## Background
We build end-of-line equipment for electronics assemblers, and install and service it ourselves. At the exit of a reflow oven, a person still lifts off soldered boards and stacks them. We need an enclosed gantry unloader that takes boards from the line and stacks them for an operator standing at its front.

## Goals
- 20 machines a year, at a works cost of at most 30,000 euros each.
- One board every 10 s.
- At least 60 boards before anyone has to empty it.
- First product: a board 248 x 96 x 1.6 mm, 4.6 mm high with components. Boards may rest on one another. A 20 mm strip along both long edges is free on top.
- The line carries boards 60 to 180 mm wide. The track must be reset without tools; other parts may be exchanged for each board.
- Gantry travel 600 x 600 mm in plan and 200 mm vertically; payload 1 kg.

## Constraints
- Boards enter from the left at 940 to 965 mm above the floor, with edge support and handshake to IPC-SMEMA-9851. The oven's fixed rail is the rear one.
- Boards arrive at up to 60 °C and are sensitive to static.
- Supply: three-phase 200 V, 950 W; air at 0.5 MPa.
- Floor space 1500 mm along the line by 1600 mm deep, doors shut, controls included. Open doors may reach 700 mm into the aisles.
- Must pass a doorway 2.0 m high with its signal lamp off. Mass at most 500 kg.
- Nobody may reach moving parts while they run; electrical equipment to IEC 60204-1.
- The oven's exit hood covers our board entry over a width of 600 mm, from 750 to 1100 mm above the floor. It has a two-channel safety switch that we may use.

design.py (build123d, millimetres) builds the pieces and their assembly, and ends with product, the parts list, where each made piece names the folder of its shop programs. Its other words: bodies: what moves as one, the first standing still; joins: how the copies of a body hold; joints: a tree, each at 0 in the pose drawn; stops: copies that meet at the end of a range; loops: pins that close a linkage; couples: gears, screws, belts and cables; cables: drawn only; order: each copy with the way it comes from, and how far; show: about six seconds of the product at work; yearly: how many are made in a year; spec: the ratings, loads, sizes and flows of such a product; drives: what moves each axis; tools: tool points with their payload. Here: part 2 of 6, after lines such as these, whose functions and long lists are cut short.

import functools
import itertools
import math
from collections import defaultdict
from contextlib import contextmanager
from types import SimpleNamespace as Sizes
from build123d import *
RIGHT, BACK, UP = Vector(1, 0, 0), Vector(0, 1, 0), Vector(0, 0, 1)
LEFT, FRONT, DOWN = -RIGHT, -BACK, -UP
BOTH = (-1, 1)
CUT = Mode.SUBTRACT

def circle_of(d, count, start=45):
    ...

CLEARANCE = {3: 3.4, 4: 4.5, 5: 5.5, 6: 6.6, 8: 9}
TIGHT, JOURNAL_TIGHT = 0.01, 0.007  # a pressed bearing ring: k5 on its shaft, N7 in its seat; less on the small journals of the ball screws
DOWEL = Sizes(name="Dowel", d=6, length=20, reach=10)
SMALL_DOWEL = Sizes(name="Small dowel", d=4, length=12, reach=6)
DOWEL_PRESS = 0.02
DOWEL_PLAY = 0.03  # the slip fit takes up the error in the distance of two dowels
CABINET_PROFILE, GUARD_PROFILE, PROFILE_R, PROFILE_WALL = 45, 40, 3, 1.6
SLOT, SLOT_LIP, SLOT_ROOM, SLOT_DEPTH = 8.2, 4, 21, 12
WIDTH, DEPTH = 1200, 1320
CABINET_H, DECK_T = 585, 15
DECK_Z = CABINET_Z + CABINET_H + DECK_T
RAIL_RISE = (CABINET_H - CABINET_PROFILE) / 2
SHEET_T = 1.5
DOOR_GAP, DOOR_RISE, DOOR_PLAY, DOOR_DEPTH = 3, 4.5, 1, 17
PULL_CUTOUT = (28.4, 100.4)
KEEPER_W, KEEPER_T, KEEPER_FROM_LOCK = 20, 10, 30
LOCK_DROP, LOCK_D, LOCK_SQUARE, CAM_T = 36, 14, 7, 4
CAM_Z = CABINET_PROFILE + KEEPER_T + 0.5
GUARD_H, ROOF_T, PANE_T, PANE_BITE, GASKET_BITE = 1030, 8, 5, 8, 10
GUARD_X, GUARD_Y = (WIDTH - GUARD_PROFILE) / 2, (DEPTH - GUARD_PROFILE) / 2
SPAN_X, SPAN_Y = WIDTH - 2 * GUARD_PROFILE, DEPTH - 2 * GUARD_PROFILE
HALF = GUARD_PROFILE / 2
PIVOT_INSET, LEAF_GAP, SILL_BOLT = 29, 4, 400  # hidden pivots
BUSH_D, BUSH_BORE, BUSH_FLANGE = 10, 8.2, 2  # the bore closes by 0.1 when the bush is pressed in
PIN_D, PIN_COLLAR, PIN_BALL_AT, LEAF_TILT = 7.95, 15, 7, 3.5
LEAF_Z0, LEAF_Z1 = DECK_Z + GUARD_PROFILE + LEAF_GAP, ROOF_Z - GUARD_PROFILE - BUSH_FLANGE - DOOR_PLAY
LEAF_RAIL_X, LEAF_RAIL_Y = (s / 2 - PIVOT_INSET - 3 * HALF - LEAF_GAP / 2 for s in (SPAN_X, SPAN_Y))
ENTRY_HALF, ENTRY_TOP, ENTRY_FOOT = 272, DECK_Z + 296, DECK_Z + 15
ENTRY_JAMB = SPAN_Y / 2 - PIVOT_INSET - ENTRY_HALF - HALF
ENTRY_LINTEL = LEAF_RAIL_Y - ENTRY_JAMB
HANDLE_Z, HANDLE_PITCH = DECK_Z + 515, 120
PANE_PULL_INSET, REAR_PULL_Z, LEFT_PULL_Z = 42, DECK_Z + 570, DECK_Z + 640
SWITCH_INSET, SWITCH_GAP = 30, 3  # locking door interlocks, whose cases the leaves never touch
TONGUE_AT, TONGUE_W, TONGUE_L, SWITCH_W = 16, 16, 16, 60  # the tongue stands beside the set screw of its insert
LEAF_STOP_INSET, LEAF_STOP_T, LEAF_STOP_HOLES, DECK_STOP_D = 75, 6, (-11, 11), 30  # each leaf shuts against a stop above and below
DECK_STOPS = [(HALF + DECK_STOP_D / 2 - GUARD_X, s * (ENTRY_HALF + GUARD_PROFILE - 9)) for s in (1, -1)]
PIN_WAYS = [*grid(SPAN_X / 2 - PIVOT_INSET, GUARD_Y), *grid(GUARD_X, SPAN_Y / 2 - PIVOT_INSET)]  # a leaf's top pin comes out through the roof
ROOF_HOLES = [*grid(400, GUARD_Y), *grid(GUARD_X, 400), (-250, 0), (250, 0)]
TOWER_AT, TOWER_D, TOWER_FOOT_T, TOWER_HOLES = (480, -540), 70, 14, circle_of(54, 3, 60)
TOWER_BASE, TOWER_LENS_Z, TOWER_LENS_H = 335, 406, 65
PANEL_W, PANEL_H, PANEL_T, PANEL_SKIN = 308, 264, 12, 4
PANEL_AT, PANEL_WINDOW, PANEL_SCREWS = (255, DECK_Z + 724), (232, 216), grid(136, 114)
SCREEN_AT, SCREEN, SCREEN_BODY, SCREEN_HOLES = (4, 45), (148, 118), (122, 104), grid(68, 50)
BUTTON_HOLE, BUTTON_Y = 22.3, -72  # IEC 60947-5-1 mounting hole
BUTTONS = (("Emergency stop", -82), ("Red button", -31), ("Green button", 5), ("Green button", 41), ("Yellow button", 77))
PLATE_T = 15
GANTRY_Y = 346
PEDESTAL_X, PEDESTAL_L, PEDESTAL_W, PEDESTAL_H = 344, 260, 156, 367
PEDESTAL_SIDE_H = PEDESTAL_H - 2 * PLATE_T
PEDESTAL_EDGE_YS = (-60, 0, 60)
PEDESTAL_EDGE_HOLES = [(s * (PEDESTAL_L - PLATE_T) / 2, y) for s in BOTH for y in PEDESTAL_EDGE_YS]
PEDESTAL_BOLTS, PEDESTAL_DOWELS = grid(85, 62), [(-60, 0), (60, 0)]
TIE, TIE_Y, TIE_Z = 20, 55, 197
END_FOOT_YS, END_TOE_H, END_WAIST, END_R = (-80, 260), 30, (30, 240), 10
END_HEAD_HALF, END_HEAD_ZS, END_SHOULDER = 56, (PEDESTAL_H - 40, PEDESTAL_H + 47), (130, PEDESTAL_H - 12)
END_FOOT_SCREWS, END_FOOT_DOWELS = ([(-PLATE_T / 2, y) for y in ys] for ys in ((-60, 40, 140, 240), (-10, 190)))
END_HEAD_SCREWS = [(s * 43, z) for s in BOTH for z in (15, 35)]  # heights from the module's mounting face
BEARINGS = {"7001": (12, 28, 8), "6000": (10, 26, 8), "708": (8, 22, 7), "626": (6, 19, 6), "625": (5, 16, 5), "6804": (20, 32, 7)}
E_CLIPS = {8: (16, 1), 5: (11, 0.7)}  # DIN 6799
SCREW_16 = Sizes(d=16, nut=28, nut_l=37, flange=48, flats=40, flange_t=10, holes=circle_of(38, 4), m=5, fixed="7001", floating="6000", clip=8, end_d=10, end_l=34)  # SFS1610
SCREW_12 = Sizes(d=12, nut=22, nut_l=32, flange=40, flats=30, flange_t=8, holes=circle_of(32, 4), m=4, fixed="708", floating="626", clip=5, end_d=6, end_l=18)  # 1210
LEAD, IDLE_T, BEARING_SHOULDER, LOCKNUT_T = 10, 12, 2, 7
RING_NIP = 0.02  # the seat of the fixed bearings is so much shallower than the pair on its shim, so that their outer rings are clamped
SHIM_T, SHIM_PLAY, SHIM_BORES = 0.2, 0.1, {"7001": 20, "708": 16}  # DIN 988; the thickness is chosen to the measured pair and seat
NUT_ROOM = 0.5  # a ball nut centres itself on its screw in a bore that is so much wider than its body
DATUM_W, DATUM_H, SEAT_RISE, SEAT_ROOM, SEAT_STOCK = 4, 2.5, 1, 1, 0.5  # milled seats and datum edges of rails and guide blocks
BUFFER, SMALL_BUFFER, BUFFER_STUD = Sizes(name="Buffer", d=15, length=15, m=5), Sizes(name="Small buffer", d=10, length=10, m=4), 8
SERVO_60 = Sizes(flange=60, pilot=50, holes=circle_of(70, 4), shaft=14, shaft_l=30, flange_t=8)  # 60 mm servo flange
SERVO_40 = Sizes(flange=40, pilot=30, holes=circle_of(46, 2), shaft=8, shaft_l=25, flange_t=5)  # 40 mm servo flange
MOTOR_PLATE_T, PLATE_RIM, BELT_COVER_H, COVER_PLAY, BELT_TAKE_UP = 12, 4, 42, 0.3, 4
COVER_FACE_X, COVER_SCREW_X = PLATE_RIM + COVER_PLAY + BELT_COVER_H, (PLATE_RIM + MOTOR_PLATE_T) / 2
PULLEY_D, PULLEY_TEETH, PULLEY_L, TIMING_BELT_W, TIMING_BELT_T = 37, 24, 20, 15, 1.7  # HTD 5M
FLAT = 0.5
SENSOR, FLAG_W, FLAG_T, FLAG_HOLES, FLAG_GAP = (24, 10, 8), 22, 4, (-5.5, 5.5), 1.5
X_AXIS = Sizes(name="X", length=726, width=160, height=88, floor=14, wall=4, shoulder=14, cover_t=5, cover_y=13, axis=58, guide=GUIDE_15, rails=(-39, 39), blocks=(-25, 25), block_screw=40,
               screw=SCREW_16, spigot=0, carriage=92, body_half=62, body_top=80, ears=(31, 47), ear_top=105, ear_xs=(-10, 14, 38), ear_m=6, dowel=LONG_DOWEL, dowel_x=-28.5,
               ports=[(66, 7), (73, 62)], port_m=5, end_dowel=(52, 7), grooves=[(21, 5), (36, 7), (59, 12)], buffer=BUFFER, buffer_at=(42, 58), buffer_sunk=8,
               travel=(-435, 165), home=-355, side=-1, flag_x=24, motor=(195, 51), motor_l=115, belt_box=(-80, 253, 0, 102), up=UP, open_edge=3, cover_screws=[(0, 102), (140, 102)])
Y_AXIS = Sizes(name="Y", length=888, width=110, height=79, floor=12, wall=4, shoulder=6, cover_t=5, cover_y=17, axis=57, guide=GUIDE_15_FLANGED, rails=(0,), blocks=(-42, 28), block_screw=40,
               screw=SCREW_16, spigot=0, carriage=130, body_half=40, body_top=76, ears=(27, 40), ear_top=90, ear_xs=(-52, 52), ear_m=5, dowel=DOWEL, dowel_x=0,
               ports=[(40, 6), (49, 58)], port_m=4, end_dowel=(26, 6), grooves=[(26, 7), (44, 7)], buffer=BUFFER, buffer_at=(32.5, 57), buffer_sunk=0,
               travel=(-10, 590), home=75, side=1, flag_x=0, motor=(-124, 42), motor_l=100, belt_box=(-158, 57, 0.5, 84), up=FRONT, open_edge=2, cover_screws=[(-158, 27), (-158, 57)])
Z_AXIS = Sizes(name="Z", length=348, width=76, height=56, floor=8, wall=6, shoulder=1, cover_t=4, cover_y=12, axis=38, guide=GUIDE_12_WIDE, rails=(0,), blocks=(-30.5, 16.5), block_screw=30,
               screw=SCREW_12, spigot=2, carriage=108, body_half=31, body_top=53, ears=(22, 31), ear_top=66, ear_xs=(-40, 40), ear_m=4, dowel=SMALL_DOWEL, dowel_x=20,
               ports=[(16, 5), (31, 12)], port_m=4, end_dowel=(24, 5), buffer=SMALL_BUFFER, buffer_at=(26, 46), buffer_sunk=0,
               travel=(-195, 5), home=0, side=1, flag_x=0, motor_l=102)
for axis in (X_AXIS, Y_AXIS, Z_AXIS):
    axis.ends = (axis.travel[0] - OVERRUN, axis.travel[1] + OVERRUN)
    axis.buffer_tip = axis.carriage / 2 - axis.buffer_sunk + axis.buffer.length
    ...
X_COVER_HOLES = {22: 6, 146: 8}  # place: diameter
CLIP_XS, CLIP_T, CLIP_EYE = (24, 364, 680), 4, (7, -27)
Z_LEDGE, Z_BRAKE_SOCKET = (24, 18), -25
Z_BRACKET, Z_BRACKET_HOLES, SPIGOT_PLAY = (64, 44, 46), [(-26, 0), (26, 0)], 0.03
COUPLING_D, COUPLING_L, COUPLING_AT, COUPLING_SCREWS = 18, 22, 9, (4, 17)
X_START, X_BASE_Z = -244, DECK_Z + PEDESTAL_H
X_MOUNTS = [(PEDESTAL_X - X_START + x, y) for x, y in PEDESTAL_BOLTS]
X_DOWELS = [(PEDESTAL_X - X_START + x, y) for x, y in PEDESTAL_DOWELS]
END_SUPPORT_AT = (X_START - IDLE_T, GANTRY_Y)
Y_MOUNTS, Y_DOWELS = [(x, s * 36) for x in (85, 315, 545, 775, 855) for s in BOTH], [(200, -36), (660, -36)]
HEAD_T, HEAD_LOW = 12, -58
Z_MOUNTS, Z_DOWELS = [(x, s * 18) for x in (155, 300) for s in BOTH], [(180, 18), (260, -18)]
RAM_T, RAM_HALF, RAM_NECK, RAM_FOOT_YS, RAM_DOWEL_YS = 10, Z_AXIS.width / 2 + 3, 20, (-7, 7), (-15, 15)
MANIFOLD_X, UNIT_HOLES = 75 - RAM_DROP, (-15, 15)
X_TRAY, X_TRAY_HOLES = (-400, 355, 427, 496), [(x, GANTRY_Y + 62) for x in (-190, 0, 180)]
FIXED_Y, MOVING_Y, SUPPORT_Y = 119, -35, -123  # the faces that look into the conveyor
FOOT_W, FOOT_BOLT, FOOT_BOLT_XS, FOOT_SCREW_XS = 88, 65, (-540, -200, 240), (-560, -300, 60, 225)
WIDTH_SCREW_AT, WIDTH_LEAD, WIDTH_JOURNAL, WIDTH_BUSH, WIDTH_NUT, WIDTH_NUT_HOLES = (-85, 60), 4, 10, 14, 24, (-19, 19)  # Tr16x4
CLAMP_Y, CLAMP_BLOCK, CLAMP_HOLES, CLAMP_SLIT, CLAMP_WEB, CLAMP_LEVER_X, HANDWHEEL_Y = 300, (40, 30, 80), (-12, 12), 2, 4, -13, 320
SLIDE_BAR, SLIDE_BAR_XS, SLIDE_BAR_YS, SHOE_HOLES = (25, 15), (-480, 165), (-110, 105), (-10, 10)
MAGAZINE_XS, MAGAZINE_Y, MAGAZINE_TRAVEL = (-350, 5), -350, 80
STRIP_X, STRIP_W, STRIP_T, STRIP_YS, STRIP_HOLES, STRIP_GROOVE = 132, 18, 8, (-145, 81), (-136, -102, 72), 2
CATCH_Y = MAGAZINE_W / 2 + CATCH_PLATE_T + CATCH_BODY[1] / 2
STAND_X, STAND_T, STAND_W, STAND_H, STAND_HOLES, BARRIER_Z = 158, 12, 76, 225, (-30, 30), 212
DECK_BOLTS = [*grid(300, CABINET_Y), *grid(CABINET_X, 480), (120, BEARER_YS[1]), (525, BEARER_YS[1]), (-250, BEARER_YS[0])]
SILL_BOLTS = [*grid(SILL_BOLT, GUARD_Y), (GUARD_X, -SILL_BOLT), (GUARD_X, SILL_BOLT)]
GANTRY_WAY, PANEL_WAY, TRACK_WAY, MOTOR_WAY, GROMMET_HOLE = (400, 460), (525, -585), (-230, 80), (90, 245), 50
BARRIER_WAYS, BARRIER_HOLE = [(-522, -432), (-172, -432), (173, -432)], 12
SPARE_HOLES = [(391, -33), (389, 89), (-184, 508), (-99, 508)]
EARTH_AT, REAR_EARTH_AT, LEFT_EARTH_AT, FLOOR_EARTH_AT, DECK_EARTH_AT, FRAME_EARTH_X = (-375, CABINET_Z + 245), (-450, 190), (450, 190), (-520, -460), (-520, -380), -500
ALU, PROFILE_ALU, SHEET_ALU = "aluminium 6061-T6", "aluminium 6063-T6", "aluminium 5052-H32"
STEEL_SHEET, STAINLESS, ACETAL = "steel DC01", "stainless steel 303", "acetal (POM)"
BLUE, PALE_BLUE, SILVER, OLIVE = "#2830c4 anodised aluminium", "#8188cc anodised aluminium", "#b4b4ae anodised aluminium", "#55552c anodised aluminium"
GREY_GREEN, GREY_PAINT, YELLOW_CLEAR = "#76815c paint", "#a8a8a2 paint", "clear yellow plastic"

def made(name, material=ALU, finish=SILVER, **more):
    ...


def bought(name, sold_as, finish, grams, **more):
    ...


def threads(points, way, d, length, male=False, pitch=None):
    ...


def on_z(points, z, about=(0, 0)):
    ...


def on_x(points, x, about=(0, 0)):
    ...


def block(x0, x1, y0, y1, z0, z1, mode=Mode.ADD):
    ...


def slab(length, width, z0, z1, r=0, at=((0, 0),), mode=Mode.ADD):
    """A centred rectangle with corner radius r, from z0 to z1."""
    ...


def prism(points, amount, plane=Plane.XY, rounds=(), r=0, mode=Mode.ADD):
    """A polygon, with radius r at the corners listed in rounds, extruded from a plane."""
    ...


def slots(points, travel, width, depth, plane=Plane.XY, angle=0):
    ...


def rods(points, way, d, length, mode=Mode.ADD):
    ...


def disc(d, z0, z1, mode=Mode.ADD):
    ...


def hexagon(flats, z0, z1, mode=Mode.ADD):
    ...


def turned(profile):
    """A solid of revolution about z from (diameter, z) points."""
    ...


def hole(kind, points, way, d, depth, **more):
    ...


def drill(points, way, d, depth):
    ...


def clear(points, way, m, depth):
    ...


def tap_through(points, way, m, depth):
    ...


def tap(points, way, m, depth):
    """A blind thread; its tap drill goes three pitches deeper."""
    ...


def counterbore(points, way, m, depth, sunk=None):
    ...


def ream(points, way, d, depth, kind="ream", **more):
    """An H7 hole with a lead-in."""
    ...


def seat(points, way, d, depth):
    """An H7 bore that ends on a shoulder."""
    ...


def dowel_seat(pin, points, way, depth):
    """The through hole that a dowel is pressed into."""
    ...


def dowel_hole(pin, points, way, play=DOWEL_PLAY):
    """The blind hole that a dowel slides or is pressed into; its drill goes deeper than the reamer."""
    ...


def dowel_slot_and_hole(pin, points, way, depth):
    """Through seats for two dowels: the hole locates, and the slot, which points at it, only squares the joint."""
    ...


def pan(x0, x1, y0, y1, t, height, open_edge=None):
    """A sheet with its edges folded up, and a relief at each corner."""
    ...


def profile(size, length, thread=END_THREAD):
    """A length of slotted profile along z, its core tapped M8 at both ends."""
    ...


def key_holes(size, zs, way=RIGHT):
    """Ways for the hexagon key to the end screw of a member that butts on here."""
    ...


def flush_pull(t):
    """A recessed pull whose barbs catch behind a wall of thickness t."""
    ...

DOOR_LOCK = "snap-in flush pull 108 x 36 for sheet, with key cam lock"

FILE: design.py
@bought("Lock barrel", DOOR_LOCK, "#6c6e70 paint", 55, threads=threads([(0, 0, CAM_Z + CAM_T)], DOWN, 5, 12))
def make_lock_barrel():
    with BuildPart() as barrel:
        turned([(LOCK_D + 3, -2), (LOCK_D + 3, 1), (LOCK_D, 1), (LOCK_D, CAM_Z)])
        slab(LOCK_SQUARE, LOCK_SQUARE, CAM_Z, CAM_Z + CAM_T)
        slab(2, 8, -2, 18, mode=CUT)
        rods([(0, 0, CAM_Z + CAM_T)], DOWN, 5, 12, CUT)
    return barrel.part


@bought("Lock cam", "steel cam 40 mm for a cam lock", "zinc steel", 25)
def make_lock_cam():
    with BuildPart() as cam:
        disc(18, 0, CAM_T)
        block(0, KEEPER_FROM_LOCK + KEEPER_W / 2, -9, 9, 0, CAM_T)
        slab(LOCK_SQUARE + 0.1, LOCK_SQUARE + 0.1, 0, CAM_T, mode=CUT)
    return cam.part


@made("Keeper bar")
def make_keeper_bar():
    with BuildPart() as bar:
        slab(KEEPER_W, 2 * RAIL_RISE + KEEPER_W, 0, KEEPER_T)
        clear([(0, s * RAIL_RISE, KEEPER_T) for s in BOTH], DOWN, 5, KEEPER_T)
    return bar.part


@bought("Pane pull", "snap-in flush pull 108 x 36 for 5 mm panels", "#6c6e70 plastic", 22, material="ABS")
def make_pane_pull():
    with BuildPart() as pull:
        flush_pull(PANE_T)
        prism([(-32, 15), (32, 15), (14, 30), (-14, 30)], 16, Plane.YZ.offset(-8), rounds=(2, 3), r=20)
    return pull.part


@made("Deck", finish="#a3a08c anodised aluminium")
def make_deck():
    pedestal = (PEDESTAL_X, GANTRY_Y)
    with BuildPart() as deck:
        slab(WIDTH, DEPTH, -DECK_T, 0, PROFILE_R)
        slab_holes = on_z([GANTRY_WAY, PANEL_WAY, TRACK_WAY, MOTOR_WAY], 0)
        rods(slab_holes, DOWN, GROMMET_HOLE, DECK_T, CUT)
        counterbore(on_z(DECK_BOLTS, 0), DOWN, 8, DECK_T)
        tap_through(on_z(SILL_BOLTS + SPARE_HOLES, 0) + on_z(PEDESTAL_BOLTS, 0, pedestal), DOWN, 8, DECK_T)
        dowel_slot_and_hole(DOWEL, on_z(PEDESTAL_DOWELS, 0, pedestal), DOWN, DECK_T)
        clear(on_z(END_FOOT_SCREWS, 0, END_SUPPORT_AT), DOWN, 6, DECK_T)
        dowel_slot_and_hole(DOWEL, on_z(END_FOOT_DOWELS, 0, END_SUPPORT_AT), DOWN, DECK_T)
        ream([(-GUARD_X, s * (SPAN_Y / 2 - PIVOT_INSET), 0) for s in BOTH], DOWN, BUSH_D, DECK_T)
        tap_through([(x, y, 0) for x in FOOT_BOLT_XS for y in (FIXED_Y + FOOT_BOLT, SUPPORT_Y - FOOT_BOLT)], DOWN, 6, DECK_T)
        tap_through([(x, y, 0) for x in SLIDE_BAR_XS for y in SLIDE_BAR_YS], DOWN, 5, DECK_T)
        clear([(WIDTH_SCREW_AT[0] + x, CLAMP_Y, 0) for x in CLAMP_HOLES], DOWN, 5, DECK_T)
        tap_through([(x + s * STRIP_X, MAGAZINE_Y + y, 0) for x in MAGAZINE_XS for s in BOTH for y in STRIP_HOLES], DOWN, 4, DECK_T)
        tap_through([(x + dx, MAGAZINE_Y + CATCH_Y, 0) for x in MAGAZINE_XS for dx in UNIT_HOLES], DOWN, 4, DECK_T)
        tap_through(on_z(DECK_STOPS, 0), DOWN, 8, DECK_T)
        clear([(x + s * STAND_X, MAGAZINE_Y + y, 0) for x in MAGAZINE_XS for s in BOTH for y in STAND_HOLES], DOWN, 5, DECK_T)
        drill(on_z(BARRIER_WAYS, 0), DOWN, BARRIER_HOLE, DECK_T)
        tap(on_z([DECK_EARTH_AT], -DECK_T), UP, 4, 9.5)
    return deck.part


# ---------------------------------------------------------------- guard


@made("Guard post", PROFILE_ALU, BLUE)
def make_guard_post():
    with BuildPart() as post:
        profile(GUARD_PROFILE, GUARD_H, thread=0)
        for way in (RIGHT, BACK):
            key_holes(GUARD_PROFILE, [HALF, GUARD_H - HALF], way)
    return post.part


def pivot_rail(span):
    """A rail of the guard with the seats of two pivot bushes; its +x side looks to the leaves."""
    profile(GUARD_PROFILE, span)
    ream([(HALF, 0, z) for z in (PIVOT_INSET, span - PIVOT_INSET)], LEFT, BUSH_D, GUARD_PROFILE)


def sill(span):
    pivot_rail(span)
    counterbore([(HALF, 0, span / 2 + s * SILL_BOLT) for s in BOTH], LEFT, 8, GUARD_PROFILE, SLOT_DEPTH + 1)


@made("Guard cross sill", PROFILE_ALU, BLUE)
def make_guard_cross_sill():
    with BuildPart() as rail:
        sill(SPAN_X)
    return rail.part


@made("Guard side sill", PROFILE_ALU, BLUE)
def make_guard_side_sill():
    with BuildPart() as rail:
        sill(SPAN_Y)
    return rail.part


@made("Guard cross rail", PROFILE_ALU, BLUE)
def make_guard_cross_rail():
    with BuildPart() as rail:
        pivot_rail(SPAN_X)
    return rail.part


@made("Guard side rail", PROFILE_ALU, BLUE)
def make_guard_side_rail():
    with BuildPart() as rail:
        pivot_rail(SPAN_Y)
        key_holes(GUARD_PROFILE, [SPAN_Y / 2], BACK)
    return rail.part


@made("Roof beam", PROFILE_ALU, BLUE)
def make_roof_beam():
    with BuildPart() as beam:
        profile(GUARD_PROFILE, SPAN_X)
    return beam.part


def stile(length, foot=0, thread=0):
    profile(GUARD_PROFILE, length, thread)
    key_holes(GUARD_PROFILE, [foot + HALF, length - HALF])


@made("Leaf stile", PROFILE_ALU, PALE_BLUE)
def make_leaf_stile():
    with BuildPart() as member:
        stile(LEAF_Z1 - LEAF_Z0, thread=15)
    return member.part


@made("Entry pivot stile", PROFILE_ALU, PALE_BLUE)
def make_entry_pivot_stile():
    with BuildPart() as member:
        stile(LEAF_Z1 - DECK_Z - LEAF_GAP, ENTRY_FOOT - DECK_Z - LEAF_GAP, thread=15)
    return member.part


@made("Entry meeting stile", PROFILE_ALU, PALE_BLUE)
def make_entry_meeting_stile():
    with BuildPart() as member:
        stile(LEAF_Z1 - ENTRY_TOP)
    return member.part


@made("Entry jamb", PROFILE_ALU, PALE_BLUE)
def make_entry_jamb():
    with BuildPart() as member:
        stile(ENTRY_TOP + GUARD_PROFILE - ENTRY_FOOT)
    return member.part


@made("Entry lintel", PROFILE_ALU, PALE_BLUE)
def make_entry_lintel():
    with BuildPart() as member:
        profile(GUARD_PROFILE, ENTRY_LINTEL)
    return member.part


@made("Entry foot rail", PROFILE_ALU, PALE_BLUE)
def make_entry_foot_rail():
    with BuildPart() as member:
        profile(GUARD_PROFILE, ENTRY_JAMB - GUARD_PROFILE)
    return member.part


@made("Short leaf rail", PROFILE_ALU, PALE_BLUE)
def make_short_leaf_rail():
    with BuildPart() as member:
        profile(GUARD_PROFILE, LEAF_RAIL_X)
    return member.part


@made("Long leaf rail", PROFILE_ALU, PALE_BLUE)
def make_long_leaf_rail():
    with BuildPart() as member:
        profile(GUARD_PROFILE, LEAF_RAIL_Y)
    return member.part


def daylight(rail, bite):
    """The opening of a leaf, from its pivot and the floor, widened by bite."""
    x0, x1, z0, z1 = HALF - bite, HALF + rail + bite, LEAF_Z0 + GUARD_PROFILE - bite, LEAF_Z1 - GUARD_PROFILE + bite
    return [(x0, z0), (x1, z0), (x1, z1), (x0, z1)]


def entry_daylight(rail, bite):
    """The same for a leaf beside the entry; it steps over the end of the jamb."""
    (x0, _), (x1, _), (_, z1), _ = daylight(rail, bite)
    foot, lintel = ENTRY_FOOT + GUARD_PROFILE - bite, ENTRY_TOP + GUARD_PROFILE - bite
    near, far = ENTRY_JAMB - HALF + bite, ENTRY_JAMB + HALF + GASKET_BITE - bite
    return [(x0, foot), (near, foot), (near, lintel + GASKET_BITE), (far, lintel + GASKET_BITE), (far, lintel), (x1, lintel), (x1, z1), (x0, z1)]


def glazing(outline, rail, bite=PANE_BITE, t=PANE_T, mode=Mode.ADD):
    inside_corners = (2, 3) if outline is entry_daylight else ()
    prism(outline(rail, bite), t, Plane.XY.offset(-t / 2), inside_corners, 4, mode)


def gasket(outline, rail):
    glazing(outline, rail, GASKET_BITE, SLOT)
    glazing(outline, rail, mode=CUT)
    glazing(outline, rail, 0, SLOT, CUT)


@made("Front pane", "PC", YELLOW_CLEAR)
def make_front_pane():
    with BuildPart() as pane:
        glazing(daylight, LEAF_RAIL_X)
    return pane.part


@made("Panel pane", "PC", YELLOW_CLEAR)
def make_panel_pane():
    with BuildPart() as pane:
        glazing(daylight, LEAF_RAIL_X)
        slab(*PANEL_WINDOW, -PANE_T, PANE_T, 10, [PANEL_AT], CUT)
        clear(on_z(PANEL_SCREWS, PANE_T / 2, PANEL_AT), DOWN, 6, PANE_T)
    return pane.part


@made("Rear pane", "PC", YELLOW_CLEAR)
def make_rear_pane():
    with BuildPart() as pane:
        glazing(daylight, LEAF_RAIL_X)
        slab(*PULL_CUTOUT, -PANE_T, PANE_T, 4, [(HALF + LEAF_RAIL_X - PANE_PULL_INSET, REAR_PULL_Z)], CUT)
    return pane.part


@made("Side pane", "PC", YELLOW_CLEAR)
def make_side_pane():
    with BuildPart() as pane:
        glazing(daylight, LEAF_RAIL_Y)
    return pane.part


@made("Entry pane", "PC", YELLOW_CLEAR)
def make_entry_pane():
    with BuildPart() as pane:
        glazing(entry_daylight, LEAF_RAIL_Y)
        slab(*PULL_CUTOUT, -PANE_T, PANE_T, 4, [(HALF + LEAF_RAIL_Y - PANE_PULL_INSET, LEFT_PULL_Z)], CUT)
    return pane.part


@bought("Short gasket", "glazing strip for slot 8, 2.7 m", "#1c22b4 rubber", 135, material="rubber EPDM")
def make_short_gasket():
    with BuildPart() as strip:
        gasket(daylight, LEAF_RAIL_X)
    return strip.part


@bought("Long gasket", "glazing strip for slot 8, 2.9 m", "#1c22b4 rubber", 140, material="rubber EPDM")
def make_long_gasket():
    with BuildPart() as strip:
        gasket(daylight, LEAF_RAIL_Y)
    return strip.part


@bought("Entry gasket", "glazing strip for slot 8, 3 m", "#1c22b4 rubber", 145, material="rubber EPDM")
def make_entry_gasket():
    with BuildPart() as strip:
        gasket(entry_daylight, LEAF_RAIL_Y)
    return strip.part


@made("Roof", "PC", YELLOW_CLEAR)
def make_roof():
    with BuildPart() as roof:
        slab(WIDTH, DEPTH, 0, ROOF_T, PROFILE_R)
        drill(on_z(ROOF_HOLES, ROOF_T), DOWN, 8, ROOF_T)  # room for the sheet to grow with heat
        drill(on_z(PIN_WAYS, ROOF_T), DOWN, BUSH_D, ROOF_T)
        clear(on_z(TOWER_HOLES, ROOF_T, TOWER_AT), DOWN, 4, ROOF_T)
        drill(on_z([TOWER_AT], ROOF_T), DOWN, 12, ROOF_T)
    return roof.part


def bush_profile(d, length, flange_d, tight):
    """A flanged bush that is pressed into a hole of diameter d."""
    return [(d - 0.8, -length), (d + tight, 1 - length), (d + tight, 0), (flange_d, 0), (flange_d, BUSH_FLANGE)]


PIVOT_BUSH, DECK_BUSH = bush_profile(BUSH_D, 26, 18, 0.08), bush_profile(BUSH_D, DECK_T - 1, 18, 0.08)


@made("Pivot bush", ACETAL, "black plastic")
def make_pivot_bush():
    with BuildPart() as bush:
        turned(PIVOT_BUSH)
        ream([(0, 0, BUSH_FLANGE)], DOWN, BUSH_BORE, BUSH_FLANGE - PIVOT_BUSH[0][1])
    return bush.part


@made("Deck bush", ACETAL, "black plastic")
def make_deck_bush():
    with BuildPart() as bush:
        turned(DECK_BUSH)
        ream([(0, 0, BUSH_FLANGE)], DOWN, BUSH_BORE, BUSH_FLANGE - DECK_BUSH[0][1])
    return bush.part


PIVOT_THREAD = threads([(0, 0, 0)], DOWN, 8, 12, male=True)


@bought("Pivot pin", "door pivot pin 8 x 28 with hexagon socket, M8 stud with thread lock", "stainless steel", 15, threads=PIVOT_THREAD)
def make_pivot_pin():
    with BuildPart() as pin:
        turned([(6.8, -12), (8, -11.4), (8, 0), (PIN_D, 0), (PIN_D, 27), (6.5, 28)])
        hexagon(4, 24, 28, CUT)
    return pin.part


@bought("Foot pin", "ball stud 8 mm with collar, M8 with thread lock", "stainless steel", 10, threads=PIVOT_THREAD)
def make_foot_pin():
    collar = LEAF_GAP - BUSH_FLANGE - 0.05
    with BuildPart() as pin:
        turned([(6.8, -12), (8, -11.4), (8, 0), (PIN_COLLAR, 0), (PIN_COLLAR, collar), (6, collar), (6, PIN_BALL_AT)])
        with Locations((0, 0, PIN_BALL_AT)):
            Sphere(PIN_D / 2)
        disc(PIN_D, PIN_BALL_AT + 2.5, PIN_BALL_AT + PIN_D, CUT)
        hexagon(3, PIN_BALL_AT - 0.5, PIN_BALL_AT + PIN_D, CUT)
    return pin.part


@bought("Bow handle", "aluminium bow handle, 120 mm centres", "#8e8e94 paint", 95)
def make_bow_handle():
    end, inner = HANDLE_PITCH / 2 + 12, HANDLE_PITCH / 2 - 12
    with BuildPart() as handle:
        prism([(-end, 0), (end, 0), (end, 18), (end - 14, 42), (14 - end, 42), (-end, 18)], 24, Plane.XZ.offset(-12), rounds=(2, 3, 4, 5), r=14)
        prism([(-inner, -1), (inner, -1), (inner, 30), (-inner, 30)], 24, Plane.XZ.offset(-12), rounds=(2, 3), r=10, mode=CUT)
        fillet([e for e in handle.edges() if abs(e.center().Y) > 11 and e.center().Z > 1], 4)
        counterbore([(s * HANDLE_PITCH / 2, 0, 42) for s in BOTH], DOWN, 6, 42, 32)
    return handle.part


@bought("Guard switch", "coded safety switch with guard locking, 24 V, two channels, spring-locked 1000 N, 4 W release solenoid and key release", "#1c22b4 plastic", 300)
def make_guard_switch():
    """Drawn with its bolt withdrawn; the leaf's tongue stands in the pocket with play on all sides."""
    side, tongue_y = SWITCH_W / 2, -GUARD_PROFILE - BUSH_FLANGE - DOOR_PLAY
    with BuildPart() as switch:
        block(-side, side, -HALF, 10, 0, 10)
        block(-side, side, -90, -14, SWITCH_GAP, 30)
        block(-TONGUE_W / 2 - 3, TONGUE_W / 2 + 3, tongue_y - 7, tongue_y + 7, SWITCH_GAP, TONGUE_L + 3, CUT)
        block(-12, 12, -4, 4, -2, 0)
        clear([(x, 0, 10) for x in UNIT_HOLES], DOWN, 5, 12)
    return switch.part


@bought("Leaf stop", "steel door stop for slot 8, with rubber pad and 30 N magnet", "#1c22b4 paint", 95)
def make_leaf_stop():
    with BuildPart() as plate:
        slab(44, 62, 0, LEAF_STOP_T, 4, [(0, -21)])
        clear([(x, 0, 0) for x in LEAF_STOP_HOLES], UP, 6, LEAF_STOP_T)
    return plate.part


@bought("Deck stop", "rubber door stop 30 x 30 with M8 stud", "black rubber", 40, threads=threads([(0, 0, 0)], DOWN, 8, 12, male=True))
def make_deck_stop():
    with BuildPart() as pad:
        turned([(8, -12), (8, 0), (DECK_STOP_D, 0), (DECK_STOP_D, DECK_STOP_D - 2), (DECK_STOP_D - 4, DECK_STOP_D)])
    return pad.part


def slot_insert():
    with BuildPart() as insert:
        block(-12, 12, -4, 4, -SLOT_LIP, 0)
        block(-12, 12, -9, 9, -SLOT_LIP - 3, -SLOT_LIP)
        disc(4, -SLOT_LIP - 3, 0, CUT)
    return insert.part


INSERT_THREAD = threads([(0, 0, 0)], DOWN, 4, SLOT_LIP + 3)

@bought("Switch target", "coded steel tongue for slot 8, for a locking guard switch", "zinc steel", 36, threads=INSERT_THREAD)
def make_switch_target():
    with BuildPart() as tongue:
        block(-8, TONGUE_AT + 10, -4, 4, -SLOT_LIP, 0)
        block(-8, TONGUE_AT + 10, -9, 9, -SLOT_LIP - 3, -SLOT_LIP)
        block(TONGUE_AT - TONGUE_W / 2, TONGUE_AT + TONGUE_W / 2, -4, 4, 0, TONGUE_L)
        rods([(TONGUE_AT, -4, TONGUE_L - 7)], BACK, 7, 8, CUT)
        disc(4, -SLOT_LIP - 3, 0, CUT)
    return tongue.part

make_leaf_strike = bought("Leaf strike", "steel strike for slot 8, for a magnetic door stop", "#1c22b4 paint", 15, threads=INSERT_THREAD)(slot_insert)
TOWER = "tower light 70 mm, three colours, 24 V 6 W"


@bought("Tower pole", TOWER, "#9a9a9e paint", 520)
def make_tower_pole():
    with BuildPart() as pole:
        turned([(72, 0), (72, TOWER_FOOT_T - 2), (68, TOWER_FOOT_T), (30, TOWER_FOOT_T), (30, 32), (22, 32), (22, TOWER_BASE), (TOWER_D - 6, TOWER_BASE), (TOWER_D, TOWER_BASE + 4), (TOWER_D, TOWER_LENS_Z)])
        disc(16, 0, TOWER_BASE, CUT)
        clear(on_z(TOWER_HOLES, 0), UP, 4, TOWER_FOOT_T)
    return pole.part


def tower_lens():
    with BuildPart() as lens:
        disc(TOWER_D, 0, TOWER_LENS_H)
        disc(TOWER_D - 6, 0, TOWER_LENS_H - 3, CUT)
    return lens.part


make_green_lens = bought("Green lens", TOWER, "#0f7a1c plastic", 60)(tower_lens)
make_amber_lens = bought("Amber lens", TOWER, "#b8641c plastic", 60)(tower_lens)
make_red_lens = bought("Red lens", TOWER, "#8e1212 plastic", 60)(tower_lens)


@bought("Tower cap", TOWER, "#c4c4c8 plastic", 30)
def make_tower_cap():
    with BuildPart() as cap:
        disc(TOWER_D, 0, 22)
        fillet(cap.edges().sort_by(Axis.Z)[-1], 11)
    return cap.part


@made("Operator plate", finish="#b9b9c0 anodised aluminium")
def make_operator_plate():
    with BuildPart() as plate:
        slab(PANEL_W, PANEL_H, 0, PANEL_T, 6)
        slab(*PANEL_WINDOW, 0, PANEL_T - PANEL_SKIN, 10, mode=CUT)
        slab(*(s + 1 for s in SCREEN_BODY), 0, PANEL_T, 6, [SCREEN_AT], CUT)
        drill([(x, BUTTON_Y, PANEL_T - PANEL_SKIN) for _, x in BUTTONS], UP, BUTTON_HOLE, PANEL_SKIN)
        clear(on_z(SCREEN_HOLES, PANEL_T - PANEL_SKIN, SCREEN_AT), UP, 4, PANEL_SKIN)
        clear(on_z(PANEL_SCREWS, 0), UP, 5, PANEL_T)
    return plate.part


@bought("Touch panel", "touch panel 5.7 inch, 24 V 7 W", "black plastic", 520, threads=threads(on_z(SCREEN_HOLES, 0), UP, 4, 8))
def make_touch_panel():
    with BuildPart() as screen:
        slab(*SCREEN, 0, 12, 3)
        slab(SCREEN[0] - 20, SCREEN[1] - 20, 11, 12, mode=CUT)
        slab(*SCREEN_BODY, -32, 0, 6)
        rods(on_z(SCREEN_HOLES, 0), UP, 4, 8, CUT)
    return screen.part


BUTTON_THREAD = threads([(0, 0, 0)], DOWN, 22, 14, male=True, pitch=1)


def push_button():
    with BuildPart() as button:
        turned([(19, -42), (19, -14), (22, -14), (22, 0), (28, 0), (28, 7), (22, 8), (22, 11), (19, 12)])
    return button.part


make_red_button = bought("Red button", "push button 22 mm, stop, 24 V", "#7c2428 plastic", 30, threads=BUTTON_THREAD)(push_button)
make_green_button = bought("Green button", "push button 22 mm, start, 24 V", "#356a3c plastic", 30, threads=BUTTON_THREAD)(push_button)
make_yellow_button = bought("Yellow button", "push button 22 mm, reset, 24 V", "#93933a plastic", 30, threads=BUTTON_THREAD)(push_button)


@bought("Emergency stop", "emergency stop button 22 mm, two NC contacts, 24 V", "#8e1c1c plastic", 45, threads=BUTTON_THREAD)
def make_emergency_stop():
    with BuildPart() as button:
        turned([(19, -42), (19, -14), (22, -14), (22, 0), (28, 0), (28, 6), (16, 7), (16, 14), (29, 14), (29, 20), (20, 24)])
    return button.part


@bought("Button nut", "ring nut M22x1", "black plastic", 3, threads=threads([(0, 0, 0)], UP, 22, 6, pitch=1))
def make_button_nut():
    with BuildPart() as nut:
        hexagon(27, 0, 6)
        disc(22, 0, 6, CUT)
    return nut.part


# ---------------------------------------------------------------- pedestal


@made("Pedestal plate")
def make_pedestal_plate():
    """Foot and top of the pedestal; z = 0 is the outer face."""
    with BuildPart() as plate:
        slab(PEDESTAL_L, PEDESTAL_W, 0, PLATE_T)
        counterbore(on_z(PEDESTAL_EDGE_HOLES, 0), UP, 6, PLATE_T)
        clear(on_z(PEDESTAL_BOLTS, 0), UP, 8, PLATE_T)
        dowel_seat(DOWEL, on_z(PEDESTAL_DOWELS, 0), UP, PLATE_T)
    return plate.part


@made("Pedestal side")
def make_pedestal_side():
    with BuildPart() as side:
        block(-PLATE_T / 2, PLATE_T / 2, -PEDESTAL_W / 2, PEDESTAL_W / 2, 0, PEDESTAL_SIDE_H)
        counterbore([(PLATE_T / 2, s * TIE_Y, TIE_Z) for s in BOTH], LEFT, 8, PLATE_T)
        tap([(0, y, 0) for y in PEDESTAL_EDGE_YS], UP, 6, 14)
        tap([(0, y, PEDESTAL_SIDE_H) for y in PEDESTAL_EDGE_YS], DOWN, 6, 14)
    return side.part


@made("Pedestal tie")
def make_pedestal_tie():
    end = PEDESTAL_L / 2 - PLATE_T
    with BuildPart() as tie:
        Box(2 * end, TIE, TIE)
        for s in BOTH:
            tap([(s * end, 0, 0)], LEFT * s, 8, 17)
    return tie.part

@made("X end support")
def make_x_end_support():
    """Takes the arm's weight and twist from the idle end of the X module to the deck; x = 0 lies on the idle block"""
    (front, rear), (chin, top), half = END_FOOT_YS, END_HEAD_ZS, END_HEAD_HALF
    outline = [(front, 0), (rear, 0), (rear, END_TOE_H), END_SHOULDER, (half, END_SHOULDER[1]), (half, top), (-half, top), (-half, chin), END_WAIST, (front, END_TOE_H)]
    with BuildPart() as support:
        prism(outline, PLATE_T, Plane.YZ.offset(-PLATE_T), rounds=(4, 8), r=END_R)
        clear(on_x(END_HEAD_SCREWS, 0, (0, PEDESTAL_H)), LEFT, 8, PLATE_T)
        tap(on_z(END_FOOT_SCREWS, 0), UP, 6, 14)
        dowel_hole(DOWEL, on_z(END_FOOT_DOWELS, 0), UP, play=-DOWEL_PRESS)
    return support.part


# ---------------------------------------------------------------- linear modules


def mirrored(half):
    return [*half, *((-y, z) for y, z in reversed(half))]


def module_outline(m):
    side = m.width / 2
    return mirrored([(side, 0), (side, m.height - m.shoulder), (side - m.shoulder, m.height)])


def base_section(m, stock=0):
    """The extruded channel of a module: floor with rail seats, grooved walls with screw bosses, and lips beside the carriage's ribs.
    It comes from the maker's own die, in one run for three years, with stock on underside, rail seats and datum edges."""
    side, inner, opening = m.width / 2, m.width / 2 - m.wall, m.ears[1] + 2
    (boss_y, boss_z), slope, rail_w = m.ports[1], m.shoulder + 1.5, m.guide.rail_w
    boss = m.width - 2 * boss_y
    with BuildSketch() as section:
        Polygon(*((y, z or -stock) for y, z in module_outline(m)), align=None)
        Polygon(*mirrored([(inner, m.floor - SEAT_RISE), (inner, m.height - m.wall - slope), (inner - slope, m.height - m.wall)]), align=None, mode=CUT)
        with Locations((0, m.height)):
            Rectangle(2 * opening, 30, mode=CUT)
        with Locations((-boss_y, boss_z), (boss_y, boss_z)):
            Rectangle(boss, boss)
        for z, width in m.grooves:
            with Locations((-side, z), (side, z)):
                Rectangle(2, width, mode=CUT)
        for s in BOTH:
            with Locations((s * (side - m.shoulder / 2), m.height - m.shoulder / 2)):
                Rectangle(3, 1.6, rotation=-45 * s, mode=CUT)
        for y, s in m.datum_sides:
            with Locations((y + s * DATUM_W / 2, 0)):
                Rectangle(rail_w + DATUM_W, m.floor + stock, align=(Align.CENTER, Align.MIN))
            with Locations((y + s * (rail_w + DATUM_W - stock) / 2, 0)):
                Rectangle(DATUM_W + stock, m.floor + DATUM_H, align=(Align.CENTER, Align.MIN))
    return section.sketch


def base_holes(m):
    tap_through([(x, y, 0) for x in m.rail_xs for y in m.rails], UP, 4, m.floor)
    for x, way in ((0, RIGHT), (m.length, LEFT)):
        tap(on_x(m.port_holes, x), way, m.port_m, 12)
        dowel_hole(SMALL_DOWEL, on_x(m.end_dowels, x), way)
    tap([(x, m.side * m.width / 2, m.floor / 2) for x in m.sensor_xs], FRONT * m.side, 3, 7)


def module_cover(m):
    block(-IDLE_T, m.end, 2 - m.ears[0], m.ears[0] - 2, 0, m.cover_t)
    clear([(x, y, m.cover_t) for x in (-IDLE_T / 2, m.end - m.drive_t / 2) for y in m.cover_ys], DOWN, 4, m.cover_t)


def end_block(m, t):
    """An end block from x = 0 to t, with the holes for the base and the cover."""
    prism(module_outline(m), t, Plane.YZ)
    tap([(t / 2, y, m.height) for y in m.cover_ys], DOWN, 4, 11.2 - m.cover_t)
    dowel_seat(SMALL_DOWEL, on_x(m.end_dowels, t), LEFT, t)


def idle_block(m):
    _, outside, width = BEARINGS[m.screw.floating]
    end_block(m, IDLE_T)
    clear(on_x(m.port_holes, IDLE_T), LEFT, m.port_m, IDLE_T)
    drill([(IDLE_T, 0, m.axis)], LEFT, outside - 5, IDLE_T)
    seat([(IDLE_T, 0, m.axis)], LEFT, outside, width + 0.5)


def drive_block(m):
    outside = BEARINGS[m.screw.fixed][1]
    end_block(m, m.drive_t)
    clear(on_x(m.port_holes, m.drive_t), LEFT, m.port_m, m.drive_t)
    drill([(m.drive_t, 0, m.axis)], LEFT, outside - 4, m.drive_t)
    seat([(m.drive_t, 0, m.axis)], LEFT, outside, m.drive_t - BEARING_SHOULDER + SHIM_T - RING_NIP)


def carriage(m):
    """The guide blocks of the first rail lie against a datum edge; those of a second rail find their own place."""
    end, under, half = m.carriage / 2, m.floor + m.guide.top - DATUM_H, m.guide.width / 2
    block(-end, end, -m.body_half, m.body_half, under, m.body_top)
    for k, y in enumerate(m.rails):
        block(-end, end, y - half - SEAT_ROOM, y + half + k * SEAT_ROOM, under, under + DATUM_H, CUT)
    for s in BOTH:
        block(-end, end, s * m.ears[0], s * m.ears[1], m.body_top, m.ear_top)
    block(m.nut_face, end, -m.screw.flange / 2 - 0.5, m.screw.flange / 2 + 0.5, under, m.body_top, CUT)
    ream([(m.nut_face, 0, m.axis)], LEFT, m.screw.nut + NUT_ROOM, m.screw.nut_l + 1, "seat")
    drill([(m.nut_face, 0, m.axis)], LEFT, m.screw.d + 3, m.nut_face + end)
    tap(on_x(m.screw.holes, m.nut_face, (0, m.axis)), LEFT, m.screw.m, m.screw.flange_t + 1.5)
    counterbore(on_z(m.block_holes, m.body_top), DOWN, m.guide.m, m.body_top - under, m.body_top - m.block_head)
    tap(on_z(m.ear_holes, m.ear_top), DOWN, m.ear_m, 2 * m.ear_m + 2)
    dowel_hole(m.dowel, on_z(m.ear_dowels, m.ear_top), DOWN)
    for s in BOTH:
        if m.buffer_sunk:
            hole("counterbore", on_x(m.buffers, s * end), LEFT * s, m.buffer.d + 4, m.buffer_sunk)
        tap(on_x(m.buffers, s * (end - m.buffer_sunk)), LEFT * s, m.buffer.m, BUFFER_STUD + 1.5)


def motor_plate(m):
    """Clamps the outer rings of the fixed bearings, and carries the folded motor in slots that tension the belt."""
    y0, y1, z0, z1 = m.belt_box
    inset, seat_edge = SHEET_T + COVER_PLAY, m.up * COVER_PLAY
    block(0, PLATE_RIM, y0, y1, z0, z1)
    block(PLATE_RIM, MOTOR_PLATE_T, y0 + inset + seat_edge.Y, y1 - inset, z0 + inset, z1 - inset + seat_edge.Z)
    slots([m.motor], BELT_TAKE_UP, SERVO_60.pilot + 0.2, MOTOR_PLATE_T, Plane.YZ)
    slots([(m.motor[0] + y, m.motor[1] + z) for y, z in SERVO_60.holes], BELT_TAKE_UP, CLEARANCE[5], MOTOR_PLATE_T, Plane.YZ)
    drill([(MOTOR_PLATE_T, 0, m.axis)], LEFT, 24, MOTOR_PLATE_T)
    clear(on_x(m.port_holes, MOTOR_PLATE_T), LEFT, m.port_m, MOTOR_PLATE_T)
    tap([Vector(p) - m.up * SHEET_T for p in on_x(m.cover_screws, COVER_SCREW_X)], -m.up, 3, 5.5)


def belt_cover(m):
    y0, y1, z0, z1 = m.belt_box
    pan(z0, z1, y0, y1, SHEET_T, BELT_COVER_H, m.open_edge)  # open underneath, so that it lifts off inside the guard
    clear([(z, y, COVER_FACE_X - COVER_SCREW_X) for y, z in m.cover_screws], -Vector(m.up.Z, m.up.Y), 3, SHEET_T)


def flag(m, plate_t):
    """The steel vane that reaches from the edge of the carriage's plate down to the sensors."""
    reach = m.ear_top + plate_t / 2 - (m.floor + SENSOR[2]) / 2 - FLAG_GAP
    slab(FLAG_W, reach + 5, 0, FLAG_T, 2, [(0, (5 - reach) / 2)])
    clear([(x, 0, 0) for x in FLAG_HOLES], UP, 3, FLAG_T)


def rail_outline(g, play=0):
    side, groove = g.rail_w / 2 + play, g.rail_h - 3
    return mirrored([(side, 0), (side, groove - 1.5), (side - 1.5, groove), (side, groove + 1.5), (side, g.rail_h + play)])


def guide_rail(m):
    prism(rail_outline(m.guide), m.length - 4, Plane.YZ.offset(2))
    counterbore([(x, 0, m.guide.rail_h) for x in m.rail_xs], DOWN, 4, m.guide.rail_h, m.guide.sunk)


def guide_block(g):
    slab(g.length - 10, g.width, g.under, g.top)
    slab(g.length, min(g.width, 40) - 1, g.under, g.top - 1)
    prism(rail_outline(g, 0.04), g.length, Plane.YZ.offset(-g.length / 2), mode=CUT)
    rods(on_z(g.holes, g.top), DOWN, g.m, g.grip + 1, CUT)


def block_threads(g):
    return threads(on_z(g.holes, g.top), DOWN, g.m, g.grip + 1)


def ball_screw(m):
    """Along z from the idle end of the base, with machined ends and a flat for the set screw."""
    s = m.screw
    (fixed, _, _), (floating, _, width) = BEARINGS[s.fixed], BEARINGS[s.floating]
    groove, shoulder, thread_end = -width - E_CLIPS[s.clip][1] - 0.05, m.length + BEARING_SHOULDER, m.locknut_at + LOCKNUT_T + 1
    turned([(floating, 1 - IDLE_T), (floating, groove), (s.clip, groove), (s.clip, -width), (floating + JOURNAL_TIGHT, -width), (floating + JOURNAL_TIGHT, 0), (floating + 3, 0), (floating + 3, 2), (s.d, 4),
            (s.d, shoulder), (fixed + JOURNAL_TIGHT, shoulder), (fixed + JOURNAL_TIGHT, m.locknut_at - 1.5), (fixed, m.locknut_at - 1.5), (fixed, thread_end), (s.end_d, thread_end), (s.end_d, m.end + s.end_l)])
    block(s.end_d / 2 - FLAT, s.d, -s.d, s.d, thread_end + 1, m.end + s.end_l, CUT)


def screw_thread(m):
    """It starts under the second bearing, so that the locknut clamps both inner rings against the shoulder."""
    return threads([(0, 0, m.locknut_at - 1.5)], UP, BEARINGS[m.screw.fixed][0], LOCKNUT_T + 2.5, male=True, pitch=1)


def ball_nut(s):
    disc(s.flange, 0, s.flange_t)
    slab(s.flats, s.flange + 2, 0, s.flange_t, mode=Mode.INTERSECT)
    disc(s.nut - 0.04, -s.nut_l, 0)
    disc(s.d + 0.1, -s.nut_l, s.flange_t, CUT)
    clear(on_z(s.holes, 0), UP, s.m, s.flange_t)


def locknut(d):
    disc(d + 4, 0, 2)
    hexagon(d + 6, 2, LOCKNUT_T)
    disc(d, 0, LOCKNUT_T, CUT)


def servo_case(f, length, *brake_socket):
    """Flange on z = 0, body behind it; the sockets for power, encoder and brake look along +y."""
    slab(f.flange, f.flange, -f.flange_t, 0, 4)
    prism(circle_of(f.flange / math.cos(math.pi / 8) - 3, 8, 22.5), 0.75 * length - f.flange_t, Plane.XY.offset(-0.75 * length))
    turned([(f.flange - 12, -length), (f.flange - 5, 4 - length), (f.flange - 5, -0.75 * length)])
    disc(f.pilot - 0.04, 0, 2.5)
    for z in servo_sockets(length) + brake_socket:
        block(-8, 8, f.flange / 2 - 8, f.flange / 2 + 8, z - 7, z + 7)
    disc(f.shaft + 0.1, -0.7 * length, 2.5, CUT)
    disc(f.flange / 2 + 1, -0.6 * length - 0.1, -11.9, CUT)


def servo_sockets(length):
    return (-0.55 * length, 13 - length)


def servo_rotor(f, length):
    disc(f.shaft, 1 - 0.7 * length, f.shaft_l)
    disc(f.flange / 2, -0.6 * length, -12)
    block(f.shaft / 2 - FLAT, f.shaft, -f.shaft, f.shaft, 6, f.shaft_l, CUT)


def timing_pulley(bore):
    disc(PULLEY_D, 0, PULLEY_L)
    rods(on_z(circle_of(PULLEY_D - 1, PULLEY_TEETH, 0), 0), UP, 3, PULLEY_L, CUT)
    for z in (0, PULLEY_L - 1.5):
        disc(PULLEY_D + 6, z, z + 1.5)
    disc(bore, 0, PULLEY_L, CUT)
    rods([(0, 0, PULLEY_L / 2)], RIGHT, 4, PULLEY_D, CUT)


def timing_belt(m):
    middle, far = (m.motor[0] / 2, (m.motor[1] + m.axis) / 2), m.motor  # drawn without its teeth
    with BuildSketch(Plane.YZ) as loop:
        SlotCenterPoint(middle, far, PULLEY_D + 2 * TIMING_BELT_T)
        SlotCenterPoint(middle, far, PULLEY_D, mode=CUT)
    extrude(loop.sketch, TIMING_BELT_W)


X_GUIDE, Y_GUIDE, Z_GUIDE = "linear guide EGH15SA x 722", "linear guide EGW15SA x 884", "linear guide MGW12C x 344"
X_SCREW, Y_SCREW, Z_SCREW = "ball screw 16 x 10 C7 x 789", "ball screw 16 x 10 C7 x 951", "ball screw 12 x 10 C7 x 395"
X_MOTOR = "AC servo motor 200 V 400 W, 1.27 N m, 3000 rpm, with encoder"
Y_MOTOR = "AC servo motor 200 V 200 W, 0.64 N m, 3000 rpm, with encoder"
Z_MOTOR = "AC servo motor 200 V 100 W, 0.32 N m, 3000 rpm, with encoder and 24 V brake"


@made("X base", PROFILE_ALU)
def make_x_base():
    m, floor = X_AXIS, X_AXIS.floor - SEAT_RISE
    with BuildPart() as base:
        extrude(Plane.YZ * base_section(m), m.length)
        base_holes(m)
        tap_through(on_z(X_MOUNTS, 0), UP, 8, floor)
        dowel_slot_and_hole(DOWEL, on_z(X_DOWELS, 0), UP, floor)
        tap_through(on_z(X_TRAY_HOLES, 0, (-X_START, -GANTRY_Y)), UP, 5, floor)
        tap([(x, -m.width / 2, m.floor / 2) for x in CLIP_XS], BACK, 3, 7)
    return base.part


@made("X cover", PROFILE_ALU)
def make_x_cover():
    with BuildPart() as cover:
        module_cover(X_AXIS)
        for x, d in X_COVER_HOLES.items():
            drill([(x, y, X_AXIS.cover_t) for y in X_AXIS.cover_ys], DOWN, d, X_AXIS.cover_t)
    return cover.part


@made("X idle block")
def make_x_idle_block():
    with BuildPart() as end:
        idle_block(X_AXIS)
        tap_through(on_x(END_HEAD_SCREWS, IDLE_T), LEFT, 8, IDLE_T)
    return end.part


@made("X drive block")
def make_x_drive_block():
    with BuildPart() as end:
        drive_block(X_AXIS)
    return end.part


@made("X carriage")
def make_x_carriage():
    with BuildPart() as slide:
        carriage(X_AXIS)
    return slide.part


@made("X motor plate")
def make_x_motor_plate():
    with BuildPart() as plate:
        motor_plate(X_AXIS)
    return plate.part


@made("X belt cover", SHEET_ALU)
def make_x_belt_cover():
    with BuildPart() as cover:
        belt_cover(X_AXIS)
    return cover.part


@bought("X belt", "timing belt HTD 510-5M-15", "black rubber", 28, material="rubber CR")
def make_x_belt():
    with BuildPart() as belt:
        timing_belt(X_AXIS)
    return belt.part


@made("X flag", "structural steel S355", "zinc steel")
def make_x_flag():
    with BuildPart() as vane:
        flag(X_AXIS, PLATE_T)
    return vane.part


@bought("X rail", X_GUIDE, "steel", 900)
def make_x_rail():
    with BuildPart() as rail:
        guide_rail(X_AXIS)
    return rail.part


@bought("X guide block", X_GUIDE, "steel", 90, threads=block_threads(X_AXIS.guide))
def make_x_guide_block():
    with BuildPart() as runner:
        guide_block(X_AXIS.guide)
    return runner.part


@bought("X ball screw", X_SCREW, "steel", 1180, threads=screw_thread(X_AXIS))
def make_x_ball_screw():
    with BuildPart() as screw:
        ball_screw(X_AXIS)
    return screw.part


@bought("X ball nut", X_SCREW, "steel", 190)
def make_x_ball_nut():
    with BuildPart() as nut:
        ball_nut(X_AXIS.screw)
    return nut.part


@bought("X motor", X_MOTOR, "#3c3c3c paint", 1000)
def make_x_motor():
    with BuildPart() as case:
        servo_case(SERVO_60, X_AXIS.motor_l)
        clear(on_z(SERVO_60.holes, 0), DOWN, 5, SERVO_60.flange_t)
    return case.part


@bought("X rotor", X_MOTOR, "steel", 300)
def make_x_rotor():
    with BuildPart() as rotor:
        servo_rotor(SERVO_60, X_AXIS.motor_l)
    return rotor.part


@made("Y base", PROFILE_ALU)
def make_y_base():
    m, floor = Y_AXIS, Y_AXIS.floor - SEAT_RISE
    with BuildPart() as base:
        extrude(Plane.YZ * base_section(m), m.length)
        base_holes(m)
        tap_through(on_z(Y_MOUNTS, 0), UP, 6, floor)
        dowel_slot_and_hole(DOWEL, on_z(Y_DOWELS, 0), UP, floor)
    return base.part


@made("Y cover", PROFILE_ALU)
def make_y_cover():
    with BuildPart() as cover:
        module_cover(Y_AXIS)
    return cover.part


@made("Y idle block")
def make_y_idle_block():
    with BuildPart() as end:
        idle_block(Y_AXIS)
    return end.part


@made("Y drive block", threads=threads(on_x(Y_AXIS.buffers, 0), RIGHT, 6, Y_AXIS.drive_t))
def make_y_drive_block():
    with BuildPart() as end:
        drive_block(Y_AXIS)
        tap_through(on_x(Y_AXIS.buffers, Y_AXIS.drive_t), LEFT, 6, Y_AXIS.drive_t)
    return end.part


@made("Y carriage")
def make_y_carriage():
    with BuildPart() as slide:
        carriage(Y_AXIS)
    return slide.part


@made("Y motor plate")
def make_y_motor_plate():
    with BuildPart() as plate:
        motor_plate(Y_AXIS)
    return plate.part


@made("Y belt cover", SHEET_ALU)
def make_y_belt_cover():
    with BuildPart() as cover:
        belt_cover(Y_AXIS)
    return cover.part


@bought("Y belt", "timing belt HTD 370-5M-15", "black rubber", 20, material="rubber CR")
def make_y_belt():
    with BuildPart() as belt:
        timing_belt(Y_AXIS)
    return belt.part


@made("Y flag", "structural steel S355", "zinc steel")
def make_y_flag():
    with BuildPart() as vane:
        flag(Y_AXIS, HEAD_T)
    return vane.part


@bought("Y rail", Y_GUIDE, "steel", 1100)
def make_y_rail():
    with BuildPart() as rail:
        guide_rail(Y_AXIS)
    return rail.part


@bought("Y guide block", Y_GUIDE, "steel", 120, threads=block_threads(Y_AXIS.guide))
def make_y_guide_block():
    with BuildPart() as runner:
        guide_block(Y_AXIS.guide)
    return runner.part


@bought("Y ball screw", Y_SCREW, "steel", 1430, threads=screw_thread(Y_AXIS))
def make_y_ball_screw():
    with BuildPart() as screw:
        ball_screw(Y_AXIS)
    return screw.part


@bought("Y ball nut", Y_SCREW, "steel", 190)
def make_y_ball_nut():
    with BuildPart() as nut:
        ball_nut(Y_AXIS.screw)
    return nut.part


@bought("Y motor", Y_MOTOR, "#3c3c3c paint", 700)
def make_y_motor():
    with BuildPart() as case:
        servo_case(SERVO_60, Y_AXIS.motor_l)
        clear(on_z(SERVO_60.holes, 0), DOWN, 5, SERVO_60.flange_t)
    return case.part


@bought("Y rotor", Y_MOTOR, "steel", 220)
def make_y_rotor():
    with BuildPart() as rotor:
        servo_rotor(SERVO_60, Y_AXIS.motor_l)
    return rotor.part


@made("Z base")
def make_z_base():
    """A channel milled from solid, with a groove whose one side is the rail's datum edge."""
    m, (ledge_y, ledge_z) = Z_AXIS, Z_LEDGE
    side, floor, rail = m.width / 2, m.floor + DATUM_H, m.guide.rail_w / 2
    with BuildPart() as base:
        block(0, m.length, -side, side, 0, m.height)
        block(0, m.length, m.wall - side, side - m.wall, ledge_z, m.height, CUT)
        block(0, m.length, -ledge_y, ledge_y, floor, ledge_z, CUT)
        block(0, m.length, -rail - SEAT_ROOM, rail, m.floor, floor, CUT)
        base_holes(m)
        tap_through(on_z(Z_MOUNTS, 0), UP, 4, floor)
        ream(on_z(Z_DOWELS, 0), UP, DOWEL.d + DOWEL_PLAY, floor)
    return base.part


@made("Z cover", PROFILE_ALU)
def make_z_cover():
    with BuildPart() as cover:
        module_cover(Z_AXIS)
    return cover.part


@made("Z idle block")
def make_z_idle_block():
    with BuildPart() as end:
        idle_block(Z_AXIS)
    return end.part


@made("Z drive block")
def make_z_drive_block():
    with BuildPart() as end:
        drive_block(Z_AXIS)
        tap_through(on_x(Z_BRACKET_HOLES, Z_AXIS.drive_t, (0, Z_AXIS.axis)), LEFT, 4, Z_AXIS.drive_t)
    return end.part


@made("Z carriage")
def make_z_carriage():
    with BuildPart() as slide:
        carriage(Z_AXIS)
    return slide.part


@made("Z flag", "structural steel S355", "zinc steel")
def make_z_flag():
    with BuildPart() as vane:
        flag(Z_AXIS, RAM_T)
    return vane.part


@bought("Z rail", Z_GUIDE, "steel", 505)
def make_z_rail():
    with BuildPart() as rail:
        guide_rail(Z_AXIS)
    return rail.part


@bought("Z guide block", Z_GUIDE, "steel", 70, threads=block_threads(Z_AXIS.guide))
def make_z_guide_block():
    with BuildPart() as runner:
        guide_block(Z_AXIS.guide)
    return runner.part


@bought("Z ball screw", Z_SCREW, "steel", 310, threads=screw_thread(Z_AXIS))
def make_z_ball_screw():
    with BuildPart() as screw:
        ball_screw(Z_AXIS)
    return screw.part


@bought("Z ball nut", Z_SCREW, "steel", 110)
def make_z_ball_nut():
    with BuildPart() as nut:
        ball_nut(Z_AXIS.screw)
    return nut.part


@bought("Z motor", Z_MOTOR, "#3c3c3c paint", 580)
def make_z_motor():
    with BuildPart() as case:
        servo_case(SERVO_40, Z_AXIS.motor_l, Z_BRAKE_SOCKET)
        clear(on_z(SERVO_40.holes, 0), DOWN, 4, SERVO_40.flange_t)
    return case.part


@bought("Z rotor", Z_MOTOR, "steel", 90)
def make_z_rotor():
    with BuildPart() as rotor:
        servo_rotor(SERVO_40, Z_AXIS.motor_l)
    return rotor.part


@made("Z motor bracket")
def make_z_motor_bracket():
    """Its spigot centres the motor in the seat of the screw's bearings, and clamps their outer rings."""
    w, h, length = Z_BRACKET
    with BuildPart() as bracket:
        slab(h, w, 0, length, 3)
        disc(BEARINGS[Z_AXIS.screw.fixed][1] - SPIGOT_PLAY, -Z_AXIS.spigot, 0)
        drill([(0, 0, length)], DOWN, COUPLING_D + 1, length + Z_AXIS.spigot)
        seat([(0, 0, length)], DOWN, SERVO_40.pilot, length - 6)
        counterbore([(y, x, length) for x, y in Z_BRACKET_HOLES], DOWN, 4, length, 14)
        tap(on_z(SERVO_40.holes, length), DOWN, 4, 9)
        drill([(h / 2, 0, COUPLING_AT + COUPLING_SCREWS[1])], LEFT, 10, 10)
    return bracket.part


@bought("Coupling", "bellows coupling 18 x 22, 1.5 N m, bores 6 and 8", "aluminium", 12, threads=threads([(COUPLING_D / 2, 0, z) for z in COUPLING_SCREWS], LEFT, 3, 5))
def make_coupling():
    with BuildPart() as coupling:
        turned([(COUPLING_D, 0), (COUPLING_D, 8), (14, 8), (14, 13), (COUPLING_D, 13), (COUPLING_D, COUPLING_L)])
        disc(SCREW_12.end_d, 0, COUPLING_L, CUT)
        disc(SERVO_40.shaft, COUPLING_L / 2, COUPLING_L, CUT)
        rods([(0, 0, z) for z in COUPLING_SCREWS], RIGHT, 3, COUPLING_D, CUT)
    return coupling.part


@bought("Screw pulley", "timing pulley HTD 5M, 24 teeth, bore 10", "aluminium", 52, threads=threads([(5, 0, PULLEY_L / 2)], RIGHT, 4, 11))
def make_screw_pulley():
    with BuildPart() as pulley:
        timing_pulley(SCREW_16.end_d)
    return pulley.part


@bought("Motor pulley", "timing pulley HTD 5M, 24 teeth, bore 14", "aluminium", 48, threads=threads([(7, 0, PULLEY_L / 2)], RIGHT, 4, 9))
def make_motor_pulley():
    with BuildPart() as pulley:
        timing_pulley(SERVO_60.shaft)
    return pulley.part


@bought("Locknut M12", "bearing locknut M12x1 with locking set screw", "blackened steel", 8, threads=threads([(0, 0, 0)], UP, 12, LOCKNUT_T, pitch=1))
def make_locknut_m12():
    with BuildPart() as nut:
        locknut(12)
    return nut.part
